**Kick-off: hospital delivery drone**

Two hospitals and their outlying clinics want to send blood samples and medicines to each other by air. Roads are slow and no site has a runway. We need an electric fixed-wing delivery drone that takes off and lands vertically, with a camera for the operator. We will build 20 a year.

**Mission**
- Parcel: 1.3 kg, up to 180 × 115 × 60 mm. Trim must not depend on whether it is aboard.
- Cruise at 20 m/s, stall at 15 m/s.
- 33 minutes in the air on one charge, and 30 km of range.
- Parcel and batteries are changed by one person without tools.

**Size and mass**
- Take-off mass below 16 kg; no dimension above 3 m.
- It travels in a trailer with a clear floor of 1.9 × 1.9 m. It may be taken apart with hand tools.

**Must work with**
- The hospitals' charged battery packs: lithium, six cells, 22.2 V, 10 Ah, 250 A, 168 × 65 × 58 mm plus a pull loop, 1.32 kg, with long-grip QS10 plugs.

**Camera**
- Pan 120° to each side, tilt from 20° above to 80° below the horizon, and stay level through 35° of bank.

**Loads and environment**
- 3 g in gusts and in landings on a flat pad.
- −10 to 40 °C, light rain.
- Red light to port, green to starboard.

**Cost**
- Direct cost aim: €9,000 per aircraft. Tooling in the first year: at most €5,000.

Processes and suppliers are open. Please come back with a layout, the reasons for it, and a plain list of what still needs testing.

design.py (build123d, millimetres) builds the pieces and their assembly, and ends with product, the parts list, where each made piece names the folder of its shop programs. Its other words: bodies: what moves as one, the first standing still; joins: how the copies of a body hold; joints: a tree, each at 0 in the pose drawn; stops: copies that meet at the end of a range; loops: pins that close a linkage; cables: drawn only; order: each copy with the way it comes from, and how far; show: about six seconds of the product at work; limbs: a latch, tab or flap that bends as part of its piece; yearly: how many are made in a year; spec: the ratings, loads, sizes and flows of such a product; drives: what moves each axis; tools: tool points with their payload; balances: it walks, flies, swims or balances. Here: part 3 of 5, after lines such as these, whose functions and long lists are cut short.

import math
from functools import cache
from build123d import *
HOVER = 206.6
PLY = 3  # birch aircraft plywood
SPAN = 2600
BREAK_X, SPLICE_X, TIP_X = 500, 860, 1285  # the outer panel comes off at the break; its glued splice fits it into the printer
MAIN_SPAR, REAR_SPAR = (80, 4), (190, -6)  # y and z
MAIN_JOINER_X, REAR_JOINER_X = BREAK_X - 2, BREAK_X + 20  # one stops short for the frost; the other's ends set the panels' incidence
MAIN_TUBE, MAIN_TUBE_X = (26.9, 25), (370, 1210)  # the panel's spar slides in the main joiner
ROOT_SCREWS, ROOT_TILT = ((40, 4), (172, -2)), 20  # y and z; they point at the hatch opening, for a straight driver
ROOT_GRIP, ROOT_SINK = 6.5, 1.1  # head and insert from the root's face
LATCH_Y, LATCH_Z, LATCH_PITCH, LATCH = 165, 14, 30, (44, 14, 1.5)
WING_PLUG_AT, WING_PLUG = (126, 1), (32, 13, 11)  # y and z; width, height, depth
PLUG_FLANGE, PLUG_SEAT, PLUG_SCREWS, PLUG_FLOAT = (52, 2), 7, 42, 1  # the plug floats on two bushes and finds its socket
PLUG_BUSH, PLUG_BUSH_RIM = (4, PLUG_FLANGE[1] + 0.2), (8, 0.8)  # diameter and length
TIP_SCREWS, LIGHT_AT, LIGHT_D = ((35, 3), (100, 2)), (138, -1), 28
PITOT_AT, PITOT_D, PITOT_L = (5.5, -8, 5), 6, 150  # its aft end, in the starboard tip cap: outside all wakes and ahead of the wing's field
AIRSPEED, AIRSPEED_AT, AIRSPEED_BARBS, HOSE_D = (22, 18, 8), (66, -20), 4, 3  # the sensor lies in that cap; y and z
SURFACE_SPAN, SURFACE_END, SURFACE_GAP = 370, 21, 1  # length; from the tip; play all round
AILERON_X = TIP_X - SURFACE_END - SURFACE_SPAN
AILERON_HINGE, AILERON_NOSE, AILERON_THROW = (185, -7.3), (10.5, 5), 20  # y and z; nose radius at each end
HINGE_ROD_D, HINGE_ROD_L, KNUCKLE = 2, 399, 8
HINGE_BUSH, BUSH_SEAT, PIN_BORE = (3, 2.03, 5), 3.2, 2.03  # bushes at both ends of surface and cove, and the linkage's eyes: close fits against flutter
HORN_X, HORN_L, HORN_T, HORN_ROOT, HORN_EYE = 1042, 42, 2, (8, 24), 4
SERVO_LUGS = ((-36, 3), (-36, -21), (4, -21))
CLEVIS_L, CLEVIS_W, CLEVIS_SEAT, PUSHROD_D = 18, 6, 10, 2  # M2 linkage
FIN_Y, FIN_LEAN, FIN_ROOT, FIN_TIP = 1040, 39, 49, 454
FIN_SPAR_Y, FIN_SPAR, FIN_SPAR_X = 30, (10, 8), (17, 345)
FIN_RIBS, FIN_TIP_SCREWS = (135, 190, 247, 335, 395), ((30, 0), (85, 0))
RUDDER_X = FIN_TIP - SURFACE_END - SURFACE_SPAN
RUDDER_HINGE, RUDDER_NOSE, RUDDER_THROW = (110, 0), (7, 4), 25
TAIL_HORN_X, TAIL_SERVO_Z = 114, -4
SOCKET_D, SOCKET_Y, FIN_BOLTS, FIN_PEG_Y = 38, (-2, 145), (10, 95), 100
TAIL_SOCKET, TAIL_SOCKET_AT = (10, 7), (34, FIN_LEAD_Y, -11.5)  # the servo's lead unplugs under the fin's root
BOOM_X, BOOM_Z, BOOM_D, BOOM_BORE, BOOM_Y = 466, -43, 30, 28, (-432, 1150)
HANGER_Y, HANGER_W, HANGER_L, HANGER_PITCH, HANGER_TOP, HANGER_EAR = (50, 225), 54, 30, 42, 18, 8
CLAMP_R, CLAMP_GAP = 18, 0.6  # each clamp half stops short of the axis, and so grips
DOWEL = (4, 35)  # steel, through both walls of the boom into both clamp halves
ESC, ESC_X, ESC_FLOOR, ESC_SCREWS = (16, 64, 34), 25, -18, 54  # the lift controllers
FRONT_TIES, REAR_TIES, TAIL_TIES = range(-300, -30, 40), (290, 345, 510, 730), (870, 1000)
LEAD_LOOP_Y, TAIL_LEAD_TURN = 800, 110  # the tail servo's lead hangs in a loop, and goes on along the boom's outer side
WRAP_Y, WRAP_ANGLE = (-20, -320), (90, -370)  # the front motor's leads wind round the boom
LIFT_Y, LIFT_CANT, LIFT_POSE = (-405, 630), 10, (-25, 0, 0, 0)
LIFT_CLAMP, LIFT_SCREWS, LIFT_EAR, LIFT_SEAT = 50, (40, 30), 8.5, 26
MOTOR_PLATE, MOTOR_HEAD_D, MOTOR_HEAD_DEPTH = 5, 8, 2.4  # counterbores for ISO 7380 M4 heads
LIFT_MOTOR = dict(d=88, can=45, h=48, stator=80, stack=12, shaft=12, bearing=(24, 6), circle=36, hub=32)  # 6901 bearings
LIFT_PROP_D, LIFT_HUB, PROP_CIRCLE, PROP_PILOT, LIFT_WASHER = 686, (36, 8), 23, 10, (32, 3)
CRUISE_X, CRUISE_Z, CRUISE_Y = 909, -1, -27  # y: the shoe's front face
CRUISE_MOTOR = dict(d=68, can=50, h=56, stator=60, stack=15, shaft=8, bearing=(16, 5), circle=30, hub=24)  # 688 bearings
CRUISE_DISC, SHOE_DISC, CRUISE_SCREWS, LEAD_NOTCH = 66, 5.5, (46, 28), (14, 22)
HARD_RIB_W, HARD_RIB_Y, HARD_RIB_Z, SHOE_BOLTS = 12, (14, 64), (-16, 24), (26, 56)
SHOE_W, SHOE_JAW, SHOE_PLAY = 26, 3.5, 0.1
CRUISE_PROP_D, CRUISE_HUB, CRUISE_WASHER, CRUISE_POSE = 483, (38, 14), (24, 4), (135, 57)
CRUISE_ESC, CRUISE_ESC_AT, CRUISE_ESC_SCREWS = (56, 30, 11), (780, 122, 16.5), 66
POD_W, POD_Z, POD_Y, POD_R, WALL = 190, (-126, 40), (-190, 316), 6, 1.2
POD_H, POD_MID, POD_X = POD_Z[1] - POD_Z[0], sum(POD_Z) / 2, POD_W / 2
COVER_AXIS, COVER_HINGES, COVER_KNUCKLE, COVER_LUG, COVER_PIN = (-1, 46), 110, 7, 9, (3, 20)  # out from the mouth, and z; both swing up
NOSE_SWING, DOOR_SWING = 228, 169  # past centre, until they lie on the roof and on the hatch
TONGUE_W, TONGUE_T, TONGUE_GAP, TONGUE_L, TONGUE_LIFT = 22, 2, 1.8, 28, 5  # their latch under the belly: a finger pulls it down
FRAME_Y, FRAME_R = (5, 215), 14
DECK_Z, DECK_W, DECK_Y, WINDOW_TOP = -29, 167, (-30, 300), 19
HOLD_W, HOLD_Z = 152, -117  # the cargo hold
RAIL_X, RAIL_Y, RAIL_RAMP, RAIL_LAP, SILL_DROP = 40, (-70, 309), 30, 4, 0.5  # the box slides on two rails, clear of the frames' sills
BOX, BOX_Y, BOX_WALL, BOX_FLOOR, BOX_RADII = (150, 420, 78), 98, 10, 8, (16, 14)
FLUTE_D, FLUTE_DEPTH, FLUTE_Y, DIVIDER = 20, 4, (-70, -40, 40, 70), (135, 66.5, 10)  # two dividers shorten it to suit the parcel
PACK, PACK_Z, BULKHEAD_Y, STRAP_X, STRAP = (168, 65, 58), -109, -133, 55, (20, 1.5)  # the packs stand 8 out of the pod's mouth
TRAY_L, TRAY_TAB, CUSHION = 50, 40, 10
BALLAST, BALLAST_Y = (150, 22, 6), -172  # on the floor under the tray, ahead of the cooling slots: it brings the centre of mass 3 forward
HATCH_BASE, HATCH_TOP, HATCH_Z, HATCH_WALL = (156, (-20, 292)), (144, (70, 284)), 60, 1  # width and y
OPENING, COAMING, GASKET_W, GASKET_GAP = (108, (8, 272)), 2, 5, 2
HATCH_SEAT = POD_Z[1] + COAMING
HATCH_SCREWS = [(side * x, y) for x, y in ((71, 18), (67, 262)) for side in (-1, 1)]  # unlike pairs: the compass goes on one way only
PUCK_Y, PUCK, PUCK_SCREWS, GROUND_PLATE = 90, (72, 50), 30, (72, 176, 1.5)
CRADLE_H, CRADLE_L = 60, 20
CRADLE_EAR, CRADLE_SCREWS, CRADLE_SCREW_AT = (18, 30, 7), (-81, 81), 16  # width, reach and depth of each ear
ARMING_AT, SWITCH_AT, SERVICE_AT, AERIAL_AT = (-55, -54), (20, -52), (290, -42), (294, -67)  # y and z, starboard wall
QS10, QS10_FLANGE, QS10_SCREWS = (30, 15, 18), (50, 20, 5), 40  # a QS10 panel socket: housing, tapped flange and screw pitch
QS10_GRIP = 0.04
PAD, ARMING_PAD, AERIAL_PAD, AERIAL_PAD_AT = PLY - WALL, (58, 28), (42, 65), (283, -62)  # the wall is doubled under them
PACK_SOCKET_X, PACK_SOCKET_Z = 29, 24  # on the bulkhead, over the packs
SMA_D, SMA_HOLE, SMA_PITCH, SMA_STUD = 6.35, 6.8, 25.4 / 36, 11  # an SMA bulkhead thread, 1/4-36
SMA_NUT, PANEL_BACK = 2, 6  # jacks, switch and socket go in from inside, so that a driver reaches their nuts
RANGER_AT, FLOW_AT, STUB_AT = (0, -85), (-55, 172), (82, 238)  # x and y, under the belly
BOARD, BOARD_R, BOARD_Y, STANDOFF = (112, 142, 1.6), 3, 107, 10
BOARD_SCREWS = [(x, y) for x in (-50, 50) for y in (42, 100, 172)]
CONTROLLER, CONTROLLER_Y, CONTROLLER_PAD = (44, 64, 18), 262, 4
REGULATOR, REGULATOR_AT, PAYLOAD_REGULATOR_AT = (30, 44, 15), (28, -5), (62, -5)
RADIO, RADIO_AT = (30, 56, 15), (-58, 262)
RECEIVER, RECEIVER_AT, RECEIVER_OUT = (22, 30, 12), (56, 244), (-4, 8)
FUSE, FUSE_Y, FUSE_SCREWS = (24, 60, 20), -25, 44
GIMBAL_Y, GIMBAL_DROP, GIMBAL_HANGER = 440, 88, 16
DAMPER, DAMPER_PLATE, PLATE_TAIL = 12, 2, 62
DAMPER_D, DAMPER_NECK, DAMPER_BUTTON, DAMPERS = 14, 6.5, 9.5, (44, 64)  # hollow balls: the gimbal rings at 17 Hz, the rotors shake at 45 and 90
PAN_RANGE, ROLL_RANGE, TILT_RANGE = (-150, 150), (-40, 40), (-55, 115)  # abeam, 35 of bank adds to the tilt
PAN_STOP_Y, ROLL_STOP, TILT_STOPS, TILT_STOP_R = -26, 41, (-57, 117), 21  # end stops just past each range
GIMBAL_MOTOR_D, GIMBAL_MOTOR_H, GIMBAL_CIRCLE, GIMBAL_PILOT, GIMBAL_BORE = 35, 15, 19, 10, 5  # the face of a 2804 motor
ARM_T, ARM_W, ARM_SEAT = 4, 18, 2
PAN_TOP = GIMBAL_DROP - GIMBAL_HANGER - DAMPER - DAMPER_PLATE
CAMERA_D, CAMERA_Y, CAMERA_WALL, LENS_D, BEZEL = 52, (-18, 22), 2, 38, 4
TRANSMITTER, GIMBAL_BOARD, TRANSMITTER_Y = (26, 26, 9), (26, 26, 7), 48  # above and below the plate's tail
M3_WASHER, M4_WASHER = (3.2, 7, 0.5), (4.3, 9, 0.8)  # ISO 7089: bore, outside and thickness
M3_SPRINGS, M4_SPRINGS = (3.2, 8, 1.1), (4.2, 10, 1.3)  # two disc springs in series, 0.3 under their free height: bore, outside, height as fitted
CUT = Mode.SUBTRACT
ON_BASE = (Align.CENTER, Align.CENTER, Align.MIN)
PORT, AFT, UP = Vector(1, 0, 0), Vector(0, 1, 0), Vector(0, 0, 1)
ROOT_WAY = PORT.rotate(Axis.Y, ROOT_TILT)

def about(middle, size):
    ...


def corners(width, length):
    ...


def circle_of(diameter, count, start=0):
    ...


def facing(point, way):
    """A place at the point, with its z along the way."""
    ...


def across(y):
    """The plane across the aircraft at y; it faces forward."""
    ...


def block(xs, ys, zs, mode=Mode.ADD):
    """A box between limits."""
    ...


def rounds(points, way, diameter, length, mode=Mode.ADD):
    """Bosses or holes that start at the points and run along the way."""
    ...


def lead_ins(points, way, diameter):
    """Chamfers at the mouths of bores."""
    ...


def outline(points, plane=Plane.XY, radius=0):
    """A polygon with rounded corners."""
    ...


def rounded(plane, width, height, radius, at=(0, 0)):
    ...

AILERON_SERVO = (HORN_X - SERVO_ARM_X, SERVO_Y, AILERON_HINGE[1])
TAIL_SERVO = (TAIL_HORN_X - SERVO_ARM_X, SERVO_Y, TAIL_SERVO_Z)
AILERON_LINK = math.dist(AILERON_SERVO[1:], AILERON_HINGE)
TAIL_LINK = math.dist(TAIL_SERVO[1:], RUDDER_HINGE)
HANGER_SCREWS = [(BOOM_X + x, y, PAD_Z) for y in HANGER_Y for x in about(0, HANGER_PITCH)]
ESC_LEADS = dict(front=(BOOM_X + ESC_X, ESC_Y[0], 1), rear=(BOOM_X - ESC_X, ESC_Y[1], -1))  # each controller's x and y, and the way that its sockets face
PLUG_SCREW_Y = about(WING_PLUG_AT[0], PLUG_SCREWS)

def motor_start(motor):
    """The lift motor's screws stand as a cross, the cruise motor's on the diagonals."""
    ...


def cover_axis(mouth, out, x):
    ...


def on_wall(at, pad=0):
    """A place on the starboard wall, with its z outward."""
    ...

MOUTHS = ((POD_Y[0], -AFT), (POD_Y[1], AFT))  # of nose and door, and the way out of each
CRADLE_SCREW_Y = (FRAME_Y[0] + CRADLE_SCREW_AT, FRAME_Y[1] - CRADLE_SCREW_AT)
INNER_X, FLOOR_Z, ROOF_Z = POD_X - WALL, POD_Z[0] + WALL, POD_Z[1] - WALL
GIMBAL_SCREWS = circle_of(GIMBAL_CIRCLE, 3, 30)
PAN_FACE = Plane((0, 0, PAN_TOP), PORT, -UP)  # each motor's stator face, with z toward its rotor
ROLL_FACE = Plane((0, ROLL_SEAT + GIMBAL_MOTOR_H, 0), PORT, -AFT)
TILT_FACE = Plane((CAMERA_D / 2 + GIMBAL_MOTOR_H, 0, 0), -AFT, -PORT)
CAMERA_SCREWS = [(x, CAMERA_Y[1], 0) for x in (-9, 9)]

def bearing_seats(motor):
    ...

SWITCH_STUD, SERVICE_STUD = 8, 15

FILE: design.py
def panel_part(body, thread, stud, button=0):
    """Bears on the inside of a wall at z = 0, with its thread outward."""
    with BuildPart() as part:
        rounds([(0, 0, 0)], -UP, body, PANEL_BACK)
        rounds([(0, 0, 0)], UP, thread, stud)
        if button:
            rounds([(0, 0, stud)], UP, button, 2)
    return part.part


@cache
def make_antenna_jack():
    return panel_part(9, SMA_D, SMA_STUD)


def make_safety_switch():
    return panel_part(13, 8, SWITCH_STUD, 6)


def make_service_socket():
    return panel_part(13, 8, SERVICE_STUD)


QS10_PROUD, QS10_DEPTH, QS10_POLES = 1, 12, 15


def keyed_nose(grip, mode):
    """A QS10 plug's nose: two cut corners let it in one way only."""
    u, v = (QS10[0] - 2.4 + grip) / 2, (QS10[1] - 2.4 + grip) / 2
    extrude(outline(((-u, -v), (u - 3.5, -v), (u, 3.5 - v), (u, v - 3.5), (u - 3.5, v), (-u, v)), Plane.XY.offset(QS10_PROUD)), QS10_DEPTH, dir=-UP, mode=mode)


@cache
def make_power_socket():
    """Screwed to the back of a panel whose face is z = 0."""
    with BuildPart() as socket:
        block(about(0, QS10[0]), about(0, QS10[1]), (-QS10[2], QS10_PROUD))
        extrude(rounded(Plane.XY.offset(-PLY), *QS10_FLANGE[:2], 4), QS10_FLANGE[2], dir=-UP)
        keyed_nose(0, CUT)
        rounds([(x, 0, -PLY) for x in about(0, QS10_SCREWS)], -UP, 3, QS10_FLANGE[2], CUT)
    return socket.part


@cache
def make_power_plug(length):
    with BuildPart() as plug:
        extrude(rounded(Plane.XY.offset(QS10_PROUD), QS10[0], QS10[1] + 2, 4), length, dir=UP)
        fillet(plug.faces().sort_by(Axis.Z)[-1].edges(), 2)
        rounds([(x, -QS10[1], length - 7) for x in about(0, QS10[0] + 7)], AFT, 10, 2 * QS10[1], CUT)  # finger hollows
        keyed_nose(QS10_GRIP, Mode.ADD)
    return plug.part


@cache
def make_gimbal_stator():
    with BuildPart() as stator:
        Cylinder(GIMBAL_MOTOR_D / 2, 5, align=ON_BASE)
        Cylinder(14, 10.5, align=ON_BASE)
        rounds([(0, 0, 0)], -UP, GIMBAL_PILOT, ARM_SEAT)
        rounds([(0, 0, -ARM_SEAT)], UP, 8.04, GIMBAL_MOTOR_H, CUT)
        rounds(GIMBAL_SCREWS, UP, 2, 3.5, CUT)
    return stator.part


@cache
def make_gimbal_rotor():
    with BuildPart() as rotor:
        rounds([(0, 0, 5.4)], UP, GIMBAL_MOTOR_D, GIMBAL_MOTOR_H - 5.4)
        rounds([(0, 0, 5.4)], UP, 28.6, 5.3, CUT)
        rounds([(0, 0, -ARM_SEAT)], UP, 8, GIMBAL_MOTOR_H)  # hollow shaft
        rounds([(0, 0, GIMBAL_MOTOR_H)], UP, GIMBAL_PILOT, 1)
        rounds([(0, 0, -ARM_SEAT)], UP, GIMBAL_BORE, GIMBAL_MOTOR_H + 2 * ARM_SEAT, CUT)
        rounds([(x, y, GIMBAL_MOTOR_H) for x, y in GIMBAL_SCREWS], -UP, 2, 3.5, CUT)
    return rotor.part


@cache
def make_gimbal_damper():
    """A hollow ball whose necks are buttoned into both plates."""
    ball, neck, button, bore, foot = DAMPER_D / 2, DAMPER_NECK / 2, DAMPER_BUTTON / 2, 2, 5
    with BuildPart() as damper:
        with BuildSketch(Plane.XZ):
            with BuildLine():
                for z, way in ((0, -1), (DAMPER, 1)):
                    Polyline(*[(r, z + way * h) for r, h in ((foot, 0), (neck, 0), (neck, DAMPER_PLATE), (button, DAMPER_PLATE),
                                                            (neck, DAMPER_PLATE + 2), (bore, DAMPER_PLATE + 2), (bore, -1), (foot - 0.7, -1))])
                ThreePointArc((foot, 0), (ball, DAMPER / 2), (foot, DAMPER))
                ThreePointArc((foot - 0.7, 1), (ball - 1, DAMPER / 2), (foot - 0.7, DAMPER - 1))
            make_face()
        revolve(axis=Axis.Z)
    return damper.part


def make_camera_module():
    seat, face = CAMERA_Y[1] - CAMERA_WALL, CAMERA_Y[0] - BEZEL
    with BuildPart() as camera:
        extrude(rounded(across(seat), 30, 30, 4), 26, dir=-AFT)
        rounds([(0, face, 0)], AFT, LENS_D, seat - 26 - face)
        lead_ins([(0, face, 0)], AFT, LENS_D - 10)
        rounds([(x, seat, z) for x, _, z in CAMERA_SCREWS], -AFT, 2, 4, CUT)
    return camera.part


def make_video_transmitter():
    with BuildPart() as transmitter:
        extrude(rounded(Plane.XY, *TRANSMITTER[:2], 2), TRANSMITTER[2], dir=UP)
        with Locations(Location((0, TRANSMITTER[1] / 2 + 4, 4), (-106, 0, 0))):  # its mushroom antenna trails aft
            Cylinder(5.5, 92, align=ON_BASE)
            rounds([(0, 0, 88)], UP, 25, 18)
        rounds([(0, TRANSMITTER[1] / 2, 4.5)], AFT, 8, 7)
    return transmitter.part


# ---------------------------------------------------------------- standard parts

CAP_HEADS = {2: (3.8, 1.5), 3: (5.5, 2.5), 4: (7, 3)}  # ISO 4762: head and key
BUTTON_HEADS = {3: (5.7, 1.65, 2), 4: (7.6, 2.2, 2.5)}  # ISO 7380: head, height and key
PAN_HEADS = {2.2: (4.2, 1.8), 2.9: (5.5, 2.4)}  # tapping screws: head and height


def key_socket(top, key, depth):
    extrude(outline(circle_of(key / math.cos(math.radians(30)), 6), Plane.XY.offset(top)), depth, dir=-UP, mode=CUT)


@cache
def make_cap_screw(d, length):
    with BuildPart() as screw:
        Cylinder(CAP_HEADS[d][0] / 2, d, align=ON_BASE)
        rounds([(0, 0, 0)], -UP, d, length)
        key_socket(d, CAP_HEADS[d][1], 0.55 * d)
    return screw.part


@cache
def make_button_screw(d, length):
    head, height, key = BUTTON_HEADS[d]
    with BuildPart() as screw:
        Cylinder(head / 2, height, align=ON_BASE)
        fillet(screw.edges().sort_by(Axis.Z)[-1], 0.8 * height)
        rounds([(0, 0, 0)], -UP, d, length)
        key_socket(height, key, 0.6 * height)
    return screw.part


@cache
def make_tapping_screw(d, length):
    head, height = PAN_HEADS[d]
    with BuildPart() as screw:
        Cylinder(head / 2, height, align=ON_BASE)
        fillet(screw.edges().sort_by(Axis.Z)[-1], 0.4 * height)
        rounds([(0, 0, 0)], -UP, d, length - 0.8 * d)
        with Locations((0, 0, -length)):
            Cone(0.1 * d, d / 2, 0.8 * d, align=ON_BASE)
    return screw.part


@cache
def make_nut(d, flats, height, collar=0):
    with BuildPart() as nut:
        with BuildSketch():
            RegularPolygon(flats / 2, 6, major_radius=False)
        extrude(amount=height)
        if collar:
            Cylinder(0.47 * flats, height + collar, align=ON_BASE)
        Cylinder(d / 2, height + collar, align=ON_BASE, mode=CUT)
    return nut.part


@cache
def make_washer(bore, outside, thickness):
    with BuildPart() as washer:
        Cylinder(outside / 2, thickness, align=ON_BASE)
        Cylinder(bore / 2, thickness, align=ON_BASE, mode=CUT)
    return washer.part


@cache
def make_spring_pair(bore, outside, height):
    """Two disc springs, rim to rim."""
    inner, outer, cone = bore / 2, outside / 2, 0.05
    with BuildPart() as pair:
        with BuildSketch(Plane.XZ):
            Polygon((inner, 0), (outer, cone), (outer, height - cone), (inner, height), (inner, height / 2 + cone), (outer - 0.4, height / 2),
                    (inner, height / 2 - cone), align=None)
        revolve(axis=Axis.Z)
    return pair.part


@cache
def make_dowel(diameter, length):
    with BuildPart() as dowel:
        Cylinder(diameter / 2, length, align=ON_BASE)
        chamfer(dowel.edges().filter_by(GeomType.CIRCLE), diameter / 10)
    return dowel.part


@cache
def make_insert(d, outside, length):
    with BuildPart() as insert:
        rounds([(0, 0, 0)], -UP, outside, length)
        rounds([(0, 0, 0)], -UP, d, length, CUT)
    return insert.part


HEXAGON_STANDOFF_M = 3  # thread, major diameter
HEXAGON_STANDOFF_L = 10  # length
HEXAGON_STANDOFF_AF = 5.5  # width across flats
HEXAGON_STANDOFF_DEPTH = 5.0  # thread depth from each end; half of L where it runs right through


def make_hexagon_standoff_standoff():
    up = (Align.CENTER, Align.CENTER, Align.MIN)
    with BuildPart() as standoff:
        Cylinder(0.59 * HEXAGON_STANDOFF_AF, HEXAGON_STANDOFF_L, align=up)
        chamfer(standoff.edges().filter_by(GeomType.CIRCLE), 0.08 * HEXAGON_STANDOFF_AF)  # turned ends, which cut the hexagon's corners
        with BuildSketch():
            RegularPolygon(HEXAGON_STANDOFF_AF / 2, 6, major_radius=False, rotation=30)
        extrude(amount=HEXAGON_STANDOFF_L, mode=Mode.INTERSECT)
        with Locations((0, 0, 0), (0, 0, HEXAGON_STANDOFF_L - HEXAGON_STANDOFF_DEPTH)):
            Cylinder(HEXAGON_STANDOFF_M / 2, HEXAGON_STANDOFF_DEPTH, align=up, mode=Mode.SUBTRACT)  # threads, at their major diameter
    return standoff.part


# ---------------------------------------------------------------- places

def mirrored(place, flip="x"):
    """The starboard place of a port copy whose piece is symmetric in, or mirrored in, the given axis."""
    def image(v):
        return Vector(-v.X, v.Y, v.Z)

    plane = Plane(place)
    return Plane(image(plane.origin), image(plane.x_dir) * (-1 if flip == "x" else 1), image(plane.z_dir) * (-1 if flip == "z" else 1)).location


def both(*places, flip="x"):
    """The port copies, then the starboard copies."""
    return [*places, *[mirrored(place, flip) for place in places]]


def rib_at(x):
    return Plane.YZ.offset(x).location


def frame_at(y):
    return across(y).location


def on_deck(at):
    return Pos(*at, DECK_Z + PLY)


HERE = Location()
BOOM = Pos(BOOM_X, 0, BOOM_Z)
LIFTS = [BOOM * Location((0, y, 0), (0, -LIFT_CANT, 0)) for y in LIFT_Y]
LIFT_MOTORS = both(*[lift * Pos(0, 0, LIFT_SEAT + MOTOR_PLATE) for lift in LIFTS])
LIFT_BELLS = [motor * Rot(0, 0, pose) for motor, pose in zip(LIFT_MOTORS, LIFT_POSE)]
LIFT_PROPS = [bell * Pos(0, 0, LIFT_MOTOR["h"]) for bell in LIFT_BELLS]
CRUISE_MOTORS = both(Plane((CRUISE_X, CRUISE_Y - MOTOR_PLATE, CRUISE_Z), PORT, -AFT).location)
CRUISE_BELLS = [motor * Rot(0, 0, pose) for motor, pose in zip(CRUISE_MOTORS, CRUISE_POSE)]
CRUISE_PROPS = [bell * Pos(0, 0, CRUISE_MOTOR["h"]) for bell in CRUISE_BELLS]
FIN = BOOM * Location((0, FIN_Y, 0), (0, -FIN_LEAN, 0))
GIMBAL = BOOM * Pos(0, GIMBAL_Y, -GIMBAL_DROP)
GIMBAL_FACES = [GIMBAL * face.location for face in (PAN_FACE, ROLL_FACE, TILT_FACE)]
FLIP = Rot(180, 0, 0)
BOARD_Z = DECK_Z + PLY + STANDOFF

# The servo's axis and the hinge line at the horn, for aileron and ruddervator
LINKAGES = [(HERE, (HORN_X, *AILERON_SERVO[1:]), (HORN_X, *AILERON_HINGE)), (FIN, (TAIL_HORN_X, *TAIL_SERVO[1:]), (TAIL_HORN_X, *RUDDER_HINGE))]
SERVOS = [Pos(AILERON_SERVO), FIN * Pos(TAIL_SERVO)]
LINKS = [frame * Location(Vector(axis) - UP * HORN_L, (math.degrees(math.atan2(hinge[2] - axis[2], hinge[1] - axis[1])), 0, 0))
         for frame, axis, hinge in LINKAGES]  # on the arm's pin, with y along the pushrod
CLEVISES = [link * end for link, length in zip(LINKS, (AILERON_LINK, TAIL_LINK)) for end in (HERE, Pos(0, length, 0) * FLIP)]


def wrap_angle(y):
    return WRAP_ANGLE[0] + (WRAP_ANGLE[1] - WRAP_ANGLE[0]) * (y - WRAP_Y[0]) / (WRAP_Y[1] - WRAP_Y[0])


def motor_screws(motors, motor):
    return [place * facing((x, y, MOTOR_HEAD_DEPTH - MOTOR_PLATE), -UP) for place in motors for x, y in circle_of(motor["circle"], 4, motor_start(motor))]


def hinge_bushes(frame, start, hinge):
    """Two in the cove's ends, then two in the surface's; the z of each points out of its seat."""
    depth, end = HINGE_BUSH[2], start + SURFACE_SPAN
    seats = ((start - SURFACE_GAP - depth, PORT), (end + SURFACE_GAP + depth, -PORT), (start + depth, -PORT), (end - depth, PORT))
    return [frame * facing((x, *hinge), way) for x, way in seats]


def on_washers(seats, washer):
    return [seat * Pos(0, 0, washer[2]) for seat in seats]


# Where washers keep heads and nuts out of the nylon
HANGER_SEATS = both(*[facing((x, y, BOOM_Z - HANGER_EAR), -UP) for x, y, _ in HANGER_SCREWS])
LIFT_SEATS = both(*[lift * facing((x, y, -LIFT_EAR), -UP) for lift in LIFTS for x, y in corners(*LIFT_SCREWS)])
GIMBAL_SEATS = [BOOM * Pos(x, GIMBAL_Y + y, LIFT_EAR) for x, y in corners(*LIFT_SCREWS)]
CRUISE_SEATS = both(*[facing((CRUISE_X + x, CRUISE_Y + SHOE_DISC, CRUISE_Z + z), AFT) for x, z in corners(*CRUISE_SCREWS)])
SHOE_SEATS = [both(*[facing((CRUISE_X, y, z + way.Z * (SHOE_PLAY + SHOE_JAW)), way) for y in SHOE_BOLTS]) for z, way in zip(HARD_RIB_Z, (-UP, UP))]
FIN_SEATS = [both(*[FIN * facing((0, y, way.Z * (SOCKET_D / 2 + 0.5)), way) for y in FIN_BOLTS]) for way in (-UP, UP)]
ARMING_SOCKET = on_wall(ARMING_AT, PAD)
HANGER_SPRINGS, LIFT_SPRINGS = on_washers(HANGER_SEATS, M4_WASHER), on_washers(LIFT_SEATS, M3_WASHER)
PLUG_BUSHES = both(*[facing((BREAK_X + PLUG_SEAT, y, WING_PLUG_AT[1]), -PORT) for y in PLUG_SCREW_Y])
BLADE_JACK, STUB_JACK = Plane((-INNER_X, *AERIAL_AT), -UP, -PORT).location, facing((*STUB_AT, FLOOR_Z), -UP)
CAP_FACE_X = -SPAN / 2 + WALL  # inside the starboard tip cap
PACK_SOCKETS = [frame_at(BULKHEAD_Y) * Pos(x, PACK_SOCKET_Z, 0) for x in (PACK_SOCKET_X, -PACK_SOCKET_X)]

IN_AIRFRAME = {
    "Pod body": [HERE], "Nose": [HERE], "Tail door": [HERE], "Hatch": [HERE],
    "Hatch gasket": [Pos(0, 0, HATCH_SEAT - GASKET_GAP / 2)],
    "Pod frame": [frame_at(y + PLY / 2) for y in FRAME_Y],
    "Battery bulkhead": [frame_at(BULKHEAD_Y + PLY)],
    "Battery tray": [Pos(0, BULKHEAD_Y, PACK_Z - PLY)],
    "Ballast": [Pos(0, BALLAST_Y, FLOOR_Z)],
    "Battery cushion": both(Plane((INNER_X, BULKHEAD_Y - TRAY_L / 2, PACK_Z + PACK[2]), AFT, -PORT).location),
    "Battery pack": [Pos(0, BULKHEAD_Y - PACK[1] / 2, PACK_Z + k * PACK[2]) for k in range(2)],
    "Battery strap": [Pos(x, BULKHEAD_Y + (PLY - PACK[1]) / 2, PACK_Z + PACK[2] - PLY / 2) for x in about(0, 2 * STRAP_X)],
    "Cargo rail": [Plane((x - PLY / 2, 0, FLOOR_Z), AFT, PORT).location for x in about(0, 2 * RAIL_X)],
    "Cargo box": [Pos(0, BOX_Y, HOLD_Z)], "Cargo lid": [Pos(0, BOX_Y, HOLD_Z + BOX[2])],
    "Cargo divider": [frame_at(BOX_Y + y + DIVIDER[2] / 2) * Pos(0, HOLD_Z + BOX_FLOOR, 0) for y in FLUTE_Y[1:3]],
    "Cradle": [Location((0, y, POD_Z[0] - CRADLE_H), (0, 0, turn)) for y, turn in zip(FRAME_Y, (0, 180))],
    "Cradle screw": [facing((x, y, POD_Z[0] - CRADLE_EAR[2]), -UP) for y in CRADLE_SCREW_Y for x in CRADLE_SCREWS],
    "Cover gasket": [Plane((0, mouth - out.Y * GASKET_GAP / 2, POD_MID), PORT, out).location for mouth, out in MOUTHS],
    "Cover pin": [place for mouth, out in MOUTHS for place in both(facing(cover_axis(mouth, out, (COVER_HINGES - COVER_PIN[1]) / 2), PORT))],
    "Hatch insert": [Pos(*at, HATCH_SEAT) for at in HATCH_SCREWS], "Hatch screw": [Pos(*at, HATCH_SEAT + 3) for at in HATCH_SCREWS],
    "Antenna plate": [Pos(0, PUCK_Y, HATCH_Z)], "Satellite antenna": [Pos(0, PUCK_Y, HATCH_Z + GROUND_PLATE[2])],
    "Antenna screw": [facing((x, PUCK_Y + y, HATCH_Z - 2), -UP) for x, y in corners(PUCK_SCREWS, PUCK_SCREWS)],

    "Antenna jack": [BLADE_JACK, STUB_JACK], "Antenna nut": [BLADE_JACK * Pos(0, 0, WALL + PAD), STUB_JACK * Pos(0, 0, WALL)],
    "Blade antenna": [BLADE_JACK * Pos(0, 0, WALL + PAD + SMA_NUT)], "Stub antenna": [STUB_JACK * Pos(0, 0, WALL + SMA_NUT)],
    "Safety switch": [on_wall(SWITCH_AT, -WALL)], "Service socket": [on_wall(SERVICE_AT, -WALL)],
    "Panel nut": [on_wall(SWITCH_AT), on_wall(SERVICE_AT, PAD)],
    "Arming socket": [ARMING_SOCKET], "Arming plug": [ARMING_SOCKET], "Battery socket": PACK_SOCKETS, "Battery plug": PACK_SOCKETS,
    "Socket screw": [socket * Pos(x, 0, 0) for socket in (ARMING_SOCKET, *PACK_SOCKETS) for x in about(0, QS10_SCREWS)],
    "Pitot tube": [facing((-TIP_X - PLY - PITOT_AT[0], *PITOT_AT[1:]), -AFT)],
    "Airspeed sensor": [Plane((CAP_FACE_X, *AIRSPEED_AT), AFT, PORT).location],
    "Rangefinder": [Pos(*RANGER_AT, POD_Z[0]) * FLIP], "Flow sensor": [Pos(*FLOW_AT, POD_Z[0]) * FLIP],

    "Avionics deck": [Pos(0, 0, DECK_Z)],
    "Standoff": [on_deck(at) for at in BOARD_SCREWS],
    "Main fuse": [on_deck((0, FUSE_Y))],
    "Deck screw": [*[facing((*at, DECK_Z), -UP) for at in BOARD_SCREWS], *[facing((0, y, DECK_Z), -UP) for y in about(FUSE_Y, FUSE_SCREWS)]],
    "Power board": [Pos(0, BOARD_Y, BOARD_Z)],
    "Board screw": [Pos(*at, BOARD_Z + BOARD[2]) for at in BOARD_SCREWS],
    "Controller pad": [on_deck((0, CONTROLLER_Y))], "Flight controller": [on_deck((0, CONTROLLER_Y)) * Pos(0, 0, CONTROLLER_PAD)],
    "Servo regulator": both(on_deck(REGULATOR_AT)), "Payload regulator": [on_deck(PAYLOAD_REGULATOR_AT)],
    "Data radio": [on_deck(RADIO_AT)], "Control receiver": [on_deck(RECEIVER_AT)],

    "Main joiner": [facing((-MAIN_JOINER_X, *MAIN_SPAR), PORT)], "Rear joiner": [facing((-REAR_JOINER_X, *REAR_SPAR), PORT)],
    "Centre wing port": [HERE], "Centre wing starboard": [HERE],
    "Root insert": both(*[facing(Vector(POD_X, *at) + ROOT_WAY * ROOT_SINK, -ROOT_WAY) for at in ROOT_SCREWS]),
    "Root screw": both(*[facing(Vector(POD_X, *at) - ROOT_WAY * ROOT_GRIP, -ROOT_WAY) for at in ROOT_SCREWS]),
    "Wing socket": both(Plane((BREAK_X, *WING_PLUG_AT), AFT, PORT).location, flip="y"),
    "Wing plug": both(Plane((BREAK_X, *WING_PLUG_AT), AFT, -PORT).location, flip="y"),
    "Plug bush": PLUG_BUSHES, "Plug screw": [bush * Pos(0, 0, PLUG_BUSH[1] + PLUG_BUSH_RIM[1]) for bush in PLUG_BUSHES],
    "Latch insert": both(*[Pos(x, LATCH_Y, LATCH_Z) for x in about(BREAK_X, LATCH_PITCH)]),
    "Latch strap": both(Pos(BREAK_X, LATCH_Y, LATCH_Z)),
    "Latch screw": both(*[Pos(x, LATCH_Y, LATCH_Z + LATCH[2]) for x in about(BREAK_X, LATCH_PITCH)]),
    "Inner panel port": [HERE], "Inner panel starboard": [HERE], "Tip panel port": [HERE], "Tip panel starboard": [HERE],
    "Main spar": both(facing((MAIN_TUBE_X[0], *MAIN_SPAR), PORT)),
    "Tip plate": [rib_at(TIP_X), rib_at(-TIP_X - PLY)],
    "Tip cap port": [Pos(TIP_X + PLY, 0, 0)], "Tip cap starboard": [Pos(-TIP_X - PLY, 0, 0)],
    "Tip screw": both(*[facing((TIP_X + PLY + 3, *at), PORT) for at in TIP_SCREWS]),
    "Tip light port": [facing((SPAN / 2, *LIGHT_AT), PORT)], "Tip light starboard": [facing((-SPAN / 2, *LIGHT_AT), -PORT)],

    "Aileron port": [Pos(AILERON_X, *AILERON_HINGE)], "Aileron starboard": [Pos(-AILERON_X, *AILERON_HINGE)],
    "Ruddervator port": [FIN * Pos(RUDDER_X, *RUDDER_HINGE)], "Ruddervator starboard": [mirrored(FIN * Pos(RUDDER_X, *RUDDER_HINGE))],
    "Hinge rod": both(Plane((TIP_X - 0.2, *AILERON_HINGE), -AFT, -PORT).location, FIN * Plane((FIN_TIP - 0.2, *RUDDER_HINGE), -AFT, -PORT).location, flip="y"),
    "Hinge bush": both(*hinge_bushes(HERE, AILERON_X, AILERON_HINGE), *hinge_bushes(FIN, RUDDER_X, RUDDER_HINGE)),
    "Control horn": [place * rib_at(-HORN_T / 2) for place in both(*[frame * Pos(hinge) for frame, _, hinge in LINKAGES])],
    "Servo case": both(SERVOS[0], SERVOS[1] * FLIP, flip="z"), "Servo arm": both(*SERVOS, flip="y"),
    "Servo screw": both(*[servo * facing((x, turn * y, -1), -UP) for servo, turn in zip(SERVOS, (1, -1)) for x, y in SERVO_LUGS]),
    "Aileron pushrod": both(LINKS[0] * facing((0, CLEVIS_SEAT, 0), AFT)), "Tail pushrod": both(LINKS[1] * facing((0, CLEVIS_SEAT, 0), AFT)),
    "Clevis": both(*CLEVISES),
    "Pushrod nut": both(*[clevis * facing((0, CLEVIS_L, 0), AFT) for clevis in CLEVISES]),
    "Clevis screw": both(*[clevis * facing((CLEVIS_W / 2, 0, 0), PORT) for clevis in CLEVISES]),
    "Clevis nut": both(*[clevis * facing((-CLEVIS_W / 2, 0, 0), -PORT) for clevis in CLEVISES]),

    "Fin port": [FIN], "Fin starboard": [mirrored(FIN)], "Fin socket port": [FIN], "Fin socket starboard": [mirrored(FIN)],
    "Fin spar": both(FIN * facing((FIN_SPAR_X[0], FIN_SPAR_Y, 0), PORT)),
    "Tail socket": both(FIN * facing(TAIL_SOCKET_AT, -UP)),
    "Fin tip rib": both(FIN * rib_at(FIN_TIP), flip="y"),
    "Fin tip screw": both(*[FIN * facing((FIN_TIP + PLY, *at), PORT) for at in FIN_TIP_SCREWS]),
    "Fin washer": [*FIN_SEATS[0], *FIN_SEATS[1]], "Fin nut": on_washers(FIN_SEATS[0], M3_WASHER), "Fin bolt": on_washers(FIN_SEATS[1], M3_WASHER),

    "Boom port": [BOOM], "Boom starboard": [mirrored(BOOM)],
    "Boom plug": both(BOOM * facing((0, BOOM_Y[0], 0), -AFT)),
    "Boom dowel": both(*[place * Pos(0, 0, -DOWEL[1] / 2) for place in (*LIFTS, BOOM * Pos(0, HANGER_Y[0], 0))]),
    "Boom saddle": both(*[BOOM * Pos(0, y, 0) for y in HANGER_Y]), "Boom keel": both(BOOM),
    "Hanger insert": both(*[facing(at, -UP) for at in HANGER_SCREWS]),
    "Hanger washer": HANGER_SEATS, "Hanger spring": HANGER_SPRINGS, "Hanger screw": on_washers(HANGER_SPRINGS, M4_SPRINGS),
    "Lift controller": both(*[Location((x, y, BOOM_Z + ESC_FLOOR), (0, 0, 90 - 90 * way)) for x, y, way in ESC_LEADS.values()]),
    "Controller screw": both(*[facing((x, at, BOOM_Z + ESC_FLOOR - 3), -UP) for x, y, _ in ESC_LEADS.values() for at in about(y, ESC_SCREWS)]),
    "Cable tie": both(*[BOOM * Location((0, y, 0), (0, wrap_angle(y), 0)) for y in FRONT_TIES],
                      *[BOOM * Location((0, y, 0), (0, -90, 0)) for y in REAR_TIES],
                      *[BOOM * Location((0, y, 0), (0, TAIL_LEAD_TURN, 0)) for y in TAIL_TIES]),

    "Lift saddle": both(*LIFTS), "Lift cap": both(*LIFTS), "Lift plate": [motor * FLIP for motor in LIFT_MOTORS],
    "Lift clamp washer": LIFT_SEATS, "Lift clamp spring": LIFT_SPRINGS, "Lift clamp screw": on_washers(LIFT_SPRINGS, M3_SPRINGS),
    "Lift motor screw": motor_screws(LIFT_MOTORS, LIFT_MOTOR),
    "Lift motor base": LIFT_MOTORS, "Lift motor stator": LIFT_MOTORS, "Lift motor bell": LIFT_BELLS,
    "Lift motor bearing": [motor * Pos(0, 0, z) for motor in LIFT_MOTORS for z in bearing_seats(LIFT_MOTOR)],
    "Lift propeller ccw": [LIFT_PROPS[0], LIFT_PROPS[3]], "Lift propeller cw": [LIFT_PROPS[1], LIFT_PROPS[2]],
    "Lift washer": [prop * Pos(0, 0, LIFT_HUB[1]) for prop in LIFT_PROPS],
    "Hub screw": [prop * Pos(x, y, LIFT_HUB[1] + LIFT_WASHER[1]) for prop in LIFT_PROPS for x, y in circle_of(PROP_CIRCLE, 4, 45)],

    "Cruise shoe": both(Pos(CRUISE_X, 0, 0)), "Cruise plate": [motor * FLIP for motor in CRUISE_MOTORS],
    "Shoe washer": [*SHOE_SEATS[0], *SHOE_SEATS[1]], "Shoe nut": on_washers(SHOE_SEATS[0], M4_WASHER), "Shoe bolt": on_washers(SHOE_SEATS[1], M4_WASHER),
    "Cruise plate washer": CRUISE_SEATS, "Cruise plate screw": on_washers(CRUISE_SEATS, M3_WASHER),
    "Cruise motor screw": motor_screws(CRUISE_MOTORS, CRUISE_MOTOR),
    "Cruise motor base": CRUISE_MOTORS, "Cruise motor stator": CRUISE_MOTORS, "Cruise motor bell": CRUISE_BELLS,
    "Cruise motor bearing": [motor * Pos(0, 0, z) for motor in CRUISE_MOTORS for z in bearing_seats(CRUISE_MOTOR)],
    "Cruise propeller": CRUISE_PROPS, "Cruise washer": [prop * Pos(0, 0, CRUISE_HUB[1]) for prop in CRUISE_PROPS],
    "Cruise nut": [prop * Pos(0, 0, CRUISE_HUB[1] + CRUISE_WASHER[1]) for prop in CRUISE_PROPS],
    "Cruise controller": both(Pos(CRUISE_ESC_AT)),
    "Cruise controller screw": both(*[Pos(CRUISE_ESC_AT) * Pos(x, 0, 2) for x in about(0, CRUISE_ESC_SCREWS)]),

    "Gimbal cap": [BOOM * Pos(0, GIMBAL_Y, 0) * FLIP], "Gimbal hanger": [BOOM * Pos(0, GIMBAL_Y, 0)],
    "Gimbal insert": [BOOM * Pos(x, GIMBAL_Y + y, -CLAMP_GAP) for x, y in corners(*LIFT_SCREWS)],
    "Gimbal clamp washer": GIMBAL_SEATS, "Gimbal clamp screw": on_washers(GIMBAL_SEATS, M3_WASHER),
    "Gimbal damper": [GIMBAL * Pos(x, y, PAN_TOP + DAMPER_PLATE) for x, y in corners(*DAMPERS)],
    "Damper plate": [GIMBAL * Pos(0, 0, PAN_TOP)],
    "Pan stop": [GIMBAL * Pos(0, PAN_STOP_Y, PAN_TOP - STANDOFF)], "Pan stop screw": [GIMBAL * Pos(0, PAN_STOP_Y, PAN_TOP + DAMPER_PLATE)],
    "Video transmitter": [GIMBAL * Pos(0, TRANSMITTER_Y, PAN_TOP + DAMPER_PLATE)], "Gimbal driver": [GIMBAL * Pos(0, TRANSMITTER_Y, PAN_TOP)],
    "Gimbal stator": GIMBAL_FACES, "Gimbal rotor": GIMBAL_FACES,
    "Stator screw": [face * facing((x, y, -ARM_SEAT), -UP) for face in GIMBAL_FACES for x, y in GIMBAL_SCREWS],
    "Rotor screw": [face * Pos(x, y, GIMBAL_MOTOR_H + ARM_SEAT) for face in GIMBAL_FACES for x, y in GIMBAL_SCREWS],
    "Pan arm": [GIMBAL], "Roll arm": [GIMBAL], "Camera housing": [GIMBAL], "Camera module": [GIMBAL],
    "Camera screw": [GIMBAL * facing(at, AFT) for at in CAMERA_SCREWS],
    "Camera bezel": [GIMBAL * facing((0, CAMERA_Y[0], 0), -AFT)],
}
AIRFRAME = Pos(0, 0, HOVER)
PLACES = {name: [AIRFRAME * place for place in places] for name, places in IN_AIRFRAME.items()}


def copies(name, share=0, shares=1):
    """The names of a piece's copies; port and starboard, or the four rotors, each take an equal share of them."""
    count = len(PLACES[name]) // shares
    return [f"{name}-{k + 1}" for k in range(share * count, (share + 1) * count)]


def place_of(copy):
    name, _, number = copy.rpartition("-")
    return PLACES[name][int(number) - 1]


def numbers(vector):
    return [round(value, 4) + 0 for value in vector]


def point_in(place, *point):
    return numbers((place * Pos(*point)).position)


def way_in(place, way):
    return numbers((place * Pos(way)).position - place.position)


SIDES = ("port", "starboard")
ROTORS = ("port front", "port rear", "starboard front", "starboard rear")
ROTOR_PROPS = ("Lift propeller ccw-1", "Lift propeller cw-1", "Lift propeller cw-2", "Lift propeller ccw-2")
SURFACES = [(f"{kind} {side}", rod, k) for k, side in enumerate(SIDES) for kind, rod in (("Aileron", "Aileron pushrod"), ("Ruddervator", "Tail pushrod"))]

# ---------------------------------------------------------------- bodies, joints and drives

bodies, joints, drives, loops, limbs, stops = {"airframe": ["Pod body-1"]}, [], [], [], [], []


def hinge(name, on, members, place, axis, limits=None, **more):
    bodies[name] = members
    joints.append({"name": name, "type": "hinge", "on": on, "moves": name, "at": point_in(place, 0, 0, 0), "axis": way_in(place, axis),
                   **({"range": list(limits)} if limits else {}), **more})


def drive(joint, fixed, moving, rated, peak, speed):
    drives.append({"joint": joint, "by": [fixed, moving], "rated": rated, "peak": peak, "speed": speed, "brake": False})


for k, rotor in enumerate(ROTORS):
    bell = f"Lift motor bell-{k + 1}"
    hinge(f"{rotor} lift rotor", "airframe", [bell, ROTOR_PROPS[k], f"Lift washer-{k + 1}", *copies("Hub screw", k, 4)], place_of(bell), UP)
    drive(f"{rotor} lift rotor", f"Lift motor base-{k + 1}", bell, 1.5, 2.6, 3800 * 6)
for k, side in enumerate(SIDES):
    bell = f"Cruise motor bell-{k + 1}"
    hinge(f"{side} cruise propeller", "airframe", [bell, f"Cruise propeller-{k + 1}", f"Cruise washer-{k + 1}", f"Cruise nut-{k + 1}"], place_of(bell), UP)
    drive(f"{side} cruise propeller", f"Cruise motor base-{k + 1}", bell, 0.8, 1.3, 6000 * 6)
for k, (surface, rod, side) in enumerate(SURFACES):  # arm, pushrod and horn make a parallelogram
    name, throw = surface.lower(), (AILERON_THROW, RUDDER_THROW)[k % 2]
    arm, (near, far) = f"Servo arm-{k + 1}", copies("Clevis", k, 4)
    span = way_in(place_of(f"{surface}-1"), PORT)
    hinge(f"{name} servo", "airframe", [arm], Pos(place_of(arm).position), span, (-throw, throw))
    hinge(f"{name} link", f"{name} servo", [f"{rod}-{side + 1}", near, far, *copies("Pushrod nut", k, 4), *copies("Clevis screw", k, 4),
                                           *copies("Clevis nut", k, 4)],
          Pos(place_of(near).position), span, (-throw - 2, throw + 2))
    hinge(name, "airframe", [f"{surface}-1", f"Control horn-{k + 1}", *copies("Hinge bush", k, 4)[2:]], place_of(f"{surface}-1"), PORT, (-throw - 2, throw + 2))
    loops.append({"between": [f"{name} link", name], "at": point_in(place_of(far), 0, 0, 0), "axis": span})
    drive(f"{name} servo", f"Servo case-{k + 1}", arm, 0.4, 1.2, 400)
for k, (name, on, axis, limits, members) in enumerate((
        ("gimbal pan", "airframe", UP, PAN_RANGE, ["Pan arm-1", "Gimbal stator-2", *copies("Stator screw", 1, 3)]),
        ("gimbal roll", "gimbal pan", AFT, ROLL_RANGE, ["Roll arm-1", "Gimbal stator-3", *copies("Stator screw", 2, 3)]),
        ("gimbal tilt", "gimbal roll", PORT, TILT_RANGE, ["Camera housing-1", "Camera module-1", "Camera bezel-1", *copies("Camera screw")]))):
    hinge(name, on, [f"Gimbal rotor-{k + 1}", *copies("Rotor screw", k, 3), *members], AIRFRAME * GIMBAL, axis, limits)
    drive(name, f"Gimbal stator-{k + 1}", f"Gimbal rotor-{k + 1}", 0.04, 0.08, 90)
for k, (cover, (mouth, out), swing, rest) in enumerate(zip(("Nose", "Tail door"), MOUTHS, (NOSE_SWING, DOOR_SWING), ("Pod body-1", "Hatch-1"))):
    name, axis = cover.lower(), out.cross(UP)
    root, tip = Vector(0, mouth + out.Y * GASKET_GAP, POD_Z[0] - TONGUE_GAP - TONGUE_T / 2), mouth - out.Y * (TONGUE_L + 8)
    limbs.append({"name": f"{name} latch", "of": f"{cover}-1", "at": numbers(root + UP * HOVER), "axis": numbers(axis), "range": [0, TONGUE_LIFT],
                  "box": [[-TONGUE_W, min(root.Y, tip), root.Z - 8], [TONGUE_W, max(root.Y, tip), POD_Z[0] - TONGUE_GAP / 2]]})
    hinge(name, "airframe", [f"{cover}-1", f"Cover gasket-{k + 1}"], AIRFRAME * Pos(cover_axis(mouth, out, 0)), axis, (0, swing),
          after={f"{name} latch": TONGUE_LIFT}, holds_by=[f"{cover}-1", "Pod body-1"])
    stops.append({"joint": name, "at": swing, "between": [f"{cover}-1", rest]})
bodies["cargo"] = ["Cargo box-1", "Cargo lid-1", *copies("Cargo divider")]
joints.append({"name": "cargo", "type": "slide", "on": "airframe", "moves": "cargo", "at": [0, BOX_Y, HOVER + HOLD_Z], "axis": numbers(AFT), "range": [0, BOX[1]],
               "comes_out": True, "after": {"tail door latch": TONGUE_LIFT, "tail door": DOOR_SWING}})
stops.append({"joint": "cargo", "at": 0, "between": ["Cargo box-1", "Battery tray-1"]})

# ---------------------------------------------------------------- joins

joins = []


def join(how, host, *members):
    joins.extend([member, host, how] for member in members)


join("glue", "Pod body-1", *copies("Pod frame"), "Battery bulkhead-1", "Battery tray-1", "Main joiner-1", "Rear joiner-1", *copies("Battery cushion"))
join("glue", "Pod body-1", "Rangefinder-1", "Flow sensor-1")  # bonding tape, which seals their holes and is cut to change them
join("glue", "Pod body-1", "Ballast-1")  # bonding tape, as trials may change it
join("glue", "Pod body-1", *copies("Cargo rail"), *copies("Cover pin"))
join("glue", "Tip cap starboard-1", "Pitot tube-1", "Airspeed sensor-1")  # silicone: a bent tube pulls out with its hoses
join("glue", "Battery bulkhead-1", "Battery tray-1")
join("glue", "Hatch-1", "Hatch gasket-1", "Antenna plate-1")  # the plate is bedded in sealant, so that no hole passes the gasket by
join("press", "Pod body-1", *copies("Hatch insert"))
join("glue", "Nose-1", "Cover gasket-1")
join("glue", "Tail door-1", "Cover gasket-2")
join("rests", "Cargo box-1", "Cargo lid-1")
for socket, plug in zip(["Arming socket-1", *copies("Battery socket")], ["Arming plug-1", *copies("Battery plug")]):
    join("press", socket, plug)  # sprung contacts, parted by hand
join("glue", "Avionics deck-1", *copies("Pod frame"), "Controller pad-1")
join("glue", "Avionics deck-1", *copies("Servo regulator"), "Payload regulator-1", "Data radio-1", "Control receiver-1")  # bonding tape
join("glue", "Controller pad-1", "Flight controller-1")  # bonding tape
for strap in copies("Battery strap"):  # drawn tight through its buckle
    join("tie", strap, "Battery bulkhead-1", "Battery pack-2")
for k, side in enumerate(SIDES):
    centre, inner, tip, fin, boom = (f"{name} {side}-1" for name in ("Centre wing", "Inner panel", "Tip panel", "Fin", "Boom"))
    latch, n = copies("Latch insert", k, 2), k + 1
    join("press", centre, *copies("Root insert", k, 2), *copies("Hanger insert", k, 2), latch[0])
    join("glue", centre, f"Wing socket-{n}")
    join("glue", f"Main spar-{n}", inner, tip)  # in the two grooves at the splice, and nowhere else
    join("glue", inner, tip)
    join("press", inner, latch[1])
    join("glue", f"Tip cap {side}-1", f"Tip light {side}-1")
    for m, (shell, surface) in enumerate(((tip, f"Aileron {side}-1"), (fin, f"Ruddervator {side}-1")), 2 * k):
        bushes = copies("Hinge bush", m, 4)
        join("glue", shell, *bushes[:2])
        join("glue", surface, f"Control horn-{m + 1}", *bushes[2:])
    join("glue", fin, f"Fin spar-{n}", f"Fin socket {side}-1")  # at the root only
    join("glue", f"Fin socket {side}-1", f"Fin spar-{n}", f"Tail socket-{n}")
    join("glue", boom, f"Boom plug-{n}")
    join("tie", boom, *copies("Cable tie", k, 2))
join("press", "Gimbal hanger-1", *copies("Gimbal insert"))
for plate in ("Gimbal hanger-1", "Damper plate-1"):
    join("snap", plate, *copies("Gimbal damper"))
join("glue", "Damper plate-1", "Video transmitter-1", "Gimbal driver-1")  # bonding tape that carries their heat into the plate
join("glue", "Camera housing-1", "Camera bezel-1")

# ---------------------------------------------------------------- order of assembly

def put(members, way, travel=60):
    return [{"put": members if isinstance(members, list) else [members], "from": numbers(way), "travel": travel}]


def fit(members, travel=30, way=UP):
    """Screws, inserts, nuts and the like, each along its own axis."""
    steps = {}
    for member in members:
        steps.setdefault(tuple(way_in(place_of(member), way)), []).append(member)
    return [{"put": group, "from": list(along), "travel": travel} for along, group in steps.items()]


def group(name, steps, way, travel):
    return [{"group": name, "steps": steps}, *put(f"@{name}", way, travel)]


def tied(members):
    return [{"put": [member], "in_place": "tied"} for member in members]


def motor_steps(kind, k, shares):
    """A motor on its plate."""
    unit = [copy for part in ("base", "stator", "bell", "bearing") for copy in copies(f"{kind} motor {part}", k, shares)]
    return [*put(f"{kind} plate-{k + 1}", UP), *put(unit, way_in(place_of(unit[0]), UP), 20), *fit(copies(f"{kind} motor screw", k, shares))]


def surface_steps(k):
    """A control surface with its rod, servo and linkage."""
    surface, rod, side = SURFACES[k]
    place, clevises = place_of(f"{surface}-1"), copies("Clevis", k, 4)
    down, bushes = way_in(place, -UP), copies("Hinge bush", k, 4)
    return [*fit(bushes[:2], 10), *group(surface.lower(), [*put(f"{surface}-1", UP), *put(f"Control horn-{k + 1}", down), *fit(bushes[2:], 10)], AFT, 120),
            *fit([f"Hinge rod-{k + 1}"], HINGE_ROD_L + 10, -UP),
            *put([f"Servo case-{k + 1}", f"Servo arm-{k + 1}"], down), *fit(copies("Servo screw", k, 4)),
            *group(f"{surface.lower()} link", [*put(f"{rod}-{side + 1}", UP), *fit(copies("Pushrod nut", k, 4), 20, -UP), *fit(clevises, 20, -AFT)], down, 40),
            *fit(copies("Clevis screw", k, 4), 15), *fit(copies("Clevis nut", k, 4), 10)]


def panel_steps(k):
    side, out, n = SIDES[k], (PORT, -PORT)[k], k + 1
    drive_unit = [*motor_steps("Cruise", k, 2), *put(f"Cruise shoe-{n}", AFT), *fit(copies("Cruise plate washer", k, 2), 100),
                  *fit(copies("Cruise plate screw", k, 2), 100)]
    cap = [*put(f"Tip cap {side}-1", UP), *put(f"Tip light {side}-1", out)]
    if side == "starboard":
        cap += [*put("Airspeed sensor-1", -out, 20), *put("Pitot tube-1", -AFT, 40)]
    return [*put(f"Inner panel {side}-1", UP), *fit(copies("Latch insert", k, 2)[1:]), *put(f"Wing plug-{n}", -out, 20),
            *fit(copies("Plug bush", k, 2), 20), *fit(copies("Plug screw", k, 2), 20), *put(f"Main spar-{n}", -out, 740),
            *put(f"Tip panel {side}-1", out, 370), *surface_steps(2 * k), *put(f"Tip plate-{n}", out),
            *group(f"{side} tip cap", cap, out, 40), *fit(copies("Tip screw", k, 2)),
            *put(f"Cruise controller-{n}", UP), *fit(copies("Cruise controller screw", k, 2)),
            *group(f"{side} cruise drive", drive_unit, -AFT, 100), *fit(copies("Shoe washer", k + 2, 4)), *fit(copies("Shoe bolt", k, 2), 70),
            *fit(copies("Shoe washer", k, 4)), *fit(copies("Shoe nut", k, 2))]


def boom_steps(k):
    side, n = SIDES[k], k + 1
    out = way_in(place_of(f"Fin spar-{n}"), UP)
    fin = [*put(f"Fin socket {side}-1", UP), *fit([f"Tail socket-{n}"], 20), *put(f"Fin spar-{n}", out), *put(f"Fin {side}-1", out, 320), *surface_steps(2 * k + 1),
           *put(f"Fin tip rib-{n}", out), *fit(copies("Fin tip screw", k, 2))]
    steps = [*put(f"Boom {side}-1", UP), *put(f"Boom plug-{n}", -AFT), *group(f"{side} fin", fin, AFT, 130),
             *fit(copies("Fin washer", k + 2, 4)), *fit(copies("Fin bolt", k, 2), 60), *fit(copies("Fin washer", k, 4)), *fit(copies("Fin nut", k, 2))]
    steps += fit(copies("Boom dowel", k, 2), 40)
    for m in (2 * k, 2 * k + 1):
        up = way_in(place_of(f"Lift saddle-{m + 1}"), UP)
        steps += [*put(f"Lift saddle-{m + 1}", up), *group(f"{ROTORS[m]} lift drive", motor_steps("Lift", m, 4), up, 40),
                  *fit([f"Lift cap-{m + 1}"], 40, -UP), *fit(copies("Lift clamp washer", m, 4)), *fit(copies("Lift clamp spring", m, 4)),
                  *fit(copies("Lift clamp screw", m, 4), 50)]
    keel = [*put(f"Boom keel-{n}", UP), *put(copies("Lift controller", k, 2), UP), *fit(copies("Controller screw", k, 2))]
    return [*steps, *put(copies("Boom saddle", k, 2), UP), *group(f"{side} keel", keel, -UP, 70)]


def gimbal_motor(k):
    return [f"Gimbal stator-{k + 1}", f"Gimbal rotor-{k + 1}"]


deck_steps = [*put("Avionics deck-1", UP), *put([*copies("Standoff"), "Main fuse-1"], UP), *fit(copies("Deck screw")),
              *put("Power board-1", UP), *fit(copies("Board screw")),
              *put(["Controller pad-1", *copies("Servo regulator"), "Payload regulator-1", "Data radio-1", "Control receiver-1"], UP),
              *put("Flight controller-1", UP)]
camera_steps = [*put("Camera housing-1", UP), *put(gimbal_motor(2), PORT), *fit(copies("Rotor screw", 2, 3), 70), *put("Camera module-1", -AFT),
                *fit(copies("Camera screw")), *put("Camera bezel-1", -AFT)]
roll_steps = [*put("Roll arm-1", UP), *put(gimbal_motor(1), AFT), *fit(copies("Rotor screw", 1, 3), 70),
              {"group": "camera", "steps": camera_steps}, {"put": ["@camera"], "path": [[-3, 0, 0], [0, -80, 0]]}, *fit(copies("Stator screw", 2, 3))]
pan_steps = [*put("Damper plate-1", UP), *put("Video transmitter-1", UP), *put("Gimbal driver-1", -UP),
             *put(gimbal_motor(0), -UP), *fit(copies("Stator screw", 0, 3)), *put("Pan stop-1", -UP), *fit(copies("Pan stop screw")),
             *put(copies("Gimbal damper"), UP)]
gimbal_steps = [*group("pan unit", pan_steps, -UP, 40), *put("Pan arm-1", -UP), *fit(copies("Rotor screw", 0, 3), 70),
                {"group": "roll unit", "steps": roll_steps}, {"put": ["@roll unit"], "path": [[0, -3, 0], [0, 0, -80]]}, *fit(copies("Stator screw", 1, 3))]
bulkhead_steps = [*put("Battery bulkhead-1", UP), *put(copies("Battery socket"), AFT), *fit(copies("Socket screw")[2:])]
hatch_steps = [*put("Hatch-1", UP), *put("Hatch gasket-1", -UP), *put("Antenna plate-1", UP), *put("Satellite antenna-1", UP), *fit(copies("Antenna screw"))]

order = [*put("Pod body-1", UP), *fit(copies("Hatch insert")), *put("Pod frame-1", -AFT, 220), *put("Pod frame-2", AFT, 130),
         {"put": copies("Cargo rail"), "path": [[0, 0, RAIL_LAP + 1], [0, 400, 0]]},
         {"put": ["Antenna jack-1", "Service socket-1"], "path": [[20, 0, 0], [0, 50, 0]]}, {"put": ["Antenna jack-2"], "path": [[0, 0, 12], [0, 100, 0]]},
         {"put": ["Safety switch-1"], "path": [[30, 0, 0], [0, -230, 0]]}, *fit(copies("Antenna nut") + copies("Panel nut"), 20),
         {"put": ["Arming socket-1"], "path": [[30, 0, 0], [0, -170, 0]]},
         *fit(copies("Socket screw")[:2]), *group("avionics", deck_steps, AFT, 360),
         *group("bulkhead", bulkhead_steps, -AFT, 100), *put("Battery tray-1", -AFT, 100), *put(copies("Battery cushion"), -AFT, 100),
         *put("Ballast-1", -AFT, 100),
         *put(["Rangefinder-1", "Flow sensor-1", *copies("Cradle")], -UP), *fit(copies("Cradle screw"), 70),
         *put(["Main joiner-1", "Rear joiner-1"], PORT, 640)]
for k, side in enumerate(SIDES):
    out = (PORT, -PORT)[k]
    inserts = [*copies("Root insert", k, 2), *copies("Hanger insert", k, 2), copies("Latch insert", k, 2)[0]]
    order += [*group(f"{side} centre wing", [*put(f"Centre wing {side}-1", UP), *fit(inserts), *put(f"Wing socket-{k + 1}", out)], out, 450),
              *fit(copies("Root screw", k, 2), 130),  # through the hatch opening
              *group(f"{side} boom", boom_steps(k), -UP, 500), *fit(copies("Hanger washer", k, 2)), *fit(copies("Hanger spring", k, 2)),
              *fit(copies("Hanger screw", k, 2), 50),
              *group(f"{side} outer panel", panel_steps(k), out, 500), *put(f"Latch strap-{k + 1}", UP), *fit(copies("Latch screw", k, 2))]
order += [*group("gimbal hanger", [*put("Gimbal hanger-1", UP), *fit(copies("Gimbal insert"))], -UP, 40),
          *put("Gimbal cap-1", UP), *fit(copies("Gimbal clamp washer")), *fit(copies("Gimbal clamp screw")), *gimbal_steps,
          *tied(copies("Cable tie")), *fit(ROTOR_PROPS), *fit(copies("Lift washer")), *fit(copies("Hub screw")),
          *fit(copies("Cruise propeller"), 50), *fit(copies("Cruise washer")), *fit(copies("Cruise nut")),
          *put("Battery pack-1", -AFT, 100), *put("Battery pack-2", -AFT, 100), *tied(copies("Battery strap")), *put(copies("Battery plug"), -AFT, 100),
          *group("nose", [*put("Nose-1", UP), *put("Cover gasket-1", AFT)], -AFT, 40),
          *group("cargo", [*put("Cargo box-1", UP), *put(copies("Cargo divider"), UP, 80), *put("Cargo lid-1", UP)], AFT, 450),
          *group("door", [*put("Tail door-1", UP), *put("Cover gasket-2", -AFT)], AFT, 40), *fit(copies("Cover pin"), 25),
          *group("hatch", hatch_steps, UP, 40), *fit(copies("Hatch screw")), *fit(["Blade antenna-1", "Stub antenna-1"]), *put("Arming plug-1", -PORT)]

# ---------------------------------------------------------------- cables
#
# Rails
#   44.4 V, 32 A in hover, 181 A with every drive at its peak: two 6S packs of 250 A in series, each on its QS10 plug (180 A, more for seconds),
#     through the arming plug and a 175 A fuse to the power board (8 AWG). The fuse bears the peak, and guards the main leads alone:
#     each branch has its own on the board, 40 A for a lift motor, 30 A for a cruise motor, 3 A for a regulator and 1 A for a converter.
#   5 V, 2 x 1.5 A: two converters on the power board, each with its own fuse, lead and input of the flight controller, which takes from either;
#     flight controller, radios and sensors draw 0.65 A.
#   8 V, 3 x 8 A: a regulator for each side's two servos (5 A stalled), and a third for gimbal, video and tip lights (5.5 A at most).
#     Their 20 AWG pairs go from XT30 sockets straight to the loads; the flight controller gives only the signals.
# Loads
#   Lift motors, 33 A peak: four 60 A controllers on the keels, each with a 14 AWG pair from the board, a signal lead and three phase leads.
#   Cruise motors, 23 A peak: two 40 A controllers in the outer panels, with pair and signal through the wing plugs, and three phase leads.
#     The discs reach below the cradle: by each motor's encoder its controller parks the blades level, and a detent keeps them so without power
#   Aileron servos and tip lights: through the wing plugs. Tail servos: along the booms, to a socket at each fin's root.
#   Gimbal driver and video transmitter: a supply pair and a signal lead along the port boom.
#   Gimbal motors, their encoders and the camera: the gimbal driver, through the hollow shafts and the loop.
#   Satellite antenna, radios, range and flow sensors, service socket: one lead each to the flight controller.
#   Airspeed sensor and second compass, 1.3 m from the battery's current: a bus lead from the starboard tip, through the wing plug.
#   Stop: the safety switch locks all six controllers' signals; pulling the arming plug cuts every drive.
RED, BLACK, GREY = "red rubber", "black rubber", "dark grey rubber"
BATTERY_WIRE, POWER_WIRE, PHASE_WIRE, COAX, AUX_WIRE, SIGNAL_WIRE = 6.5, 3.5, 3.2, 2.5, 1.8, 1.4
cables = []


def lead(diameter, finish, points, body="airframe", sides=(1,)):
    """A cable along a path in the airframe, with its corners rounded to more than three diameters."""
    points = [Vector(point) for point in points]
    ways = [(b - a).normalized() for a, b in zip(points, points[1:])]
    room = [(b - a).length * (0.9 if k in (0, len(ways) - 1) else 0.5) for k, (a, b) in enumerate(zip(points, points[1:]))]
    marks = [(points[0], ways[0])]
    for k, corner in enumerate(points[1:-1]):
        cut = min(max(3.6 * diameter * math.tan(math.radians(ways[k].get_angle(ways[k + 1])) / 2), 10), room[k], room[k + 1])
        for mark in ((corner - ways[k] * cut, ways[k]), (corner + ways[k + 1] * cut, ways[k + 1])):
            if (mark[0] - marks[-1][0]).length > 1:
                marks.append(mark)
    marks.append((points[-1], ways[-1]))
    for side in sides:
        through = [[body, numbers((side * p.X, p.Y, p.Z + HOVER)), numbers((side * w.X, w.Y, w.Z))] for p, w in marks]
        cables.append({"d": diameter, "finish": finish, "through": through})


def twisted(points, body="airframe", sides=(1,)):
    """A signal lead: its supply and signal cores, and their return beside them."""
    for finish, shift in ((GREY, 0.5), (BLACK, -0.5)):
        lead(SIGNAL_WIRE, finish, [Vector(point) + (shift, shift, shift) for point in points], body, sides)


def supply(points, sides=(1,), signal=False, apart=(0.65, 0.65, 0.65)):
    """A 20 AWG pair; a servo's has the signal core beside it."""
    for finish, hand in ((RED, 1), (BLACK, -1)):
        lead(AUX_WIRE, finish, [Vector(point) + Vector(apart) * hand for point in points], sides=sides)
    if signal:
        lead(SIGNAL_WIRE, GREY, [Vector(point) + (-1, -1, 1) for point in points], sides=sides)


def within(frame, *points):
    return [(frame * Pos(point)).position for point in points]


def round_boom(radius, angle, y):
    return BOOM.position + Vector(radius * math.sin(math.radians(angle)), y, radius * math.cos(math.radians(angle)))


PAIR = (1, -1)
BOARD_TOP, DECK_TOP, DUCT_Z = BOARD_Z + BOARD[2], DECK_Z + PLY, WING_PLUG_AT[1]
CONTROLLER_TOP = DECK_TOP + CONTROLLER_PAD + CONTROLLER[2]
SOCKET_X, PLUG_X, GAP_X = BREAK_X - WING_PLUG[2], BREAK_X + WING_PLUG[2], 88.5  # GAP_X: between the deck and the wall
LOW_Z = DECK_TOP + 5  # leads that lie on the deck
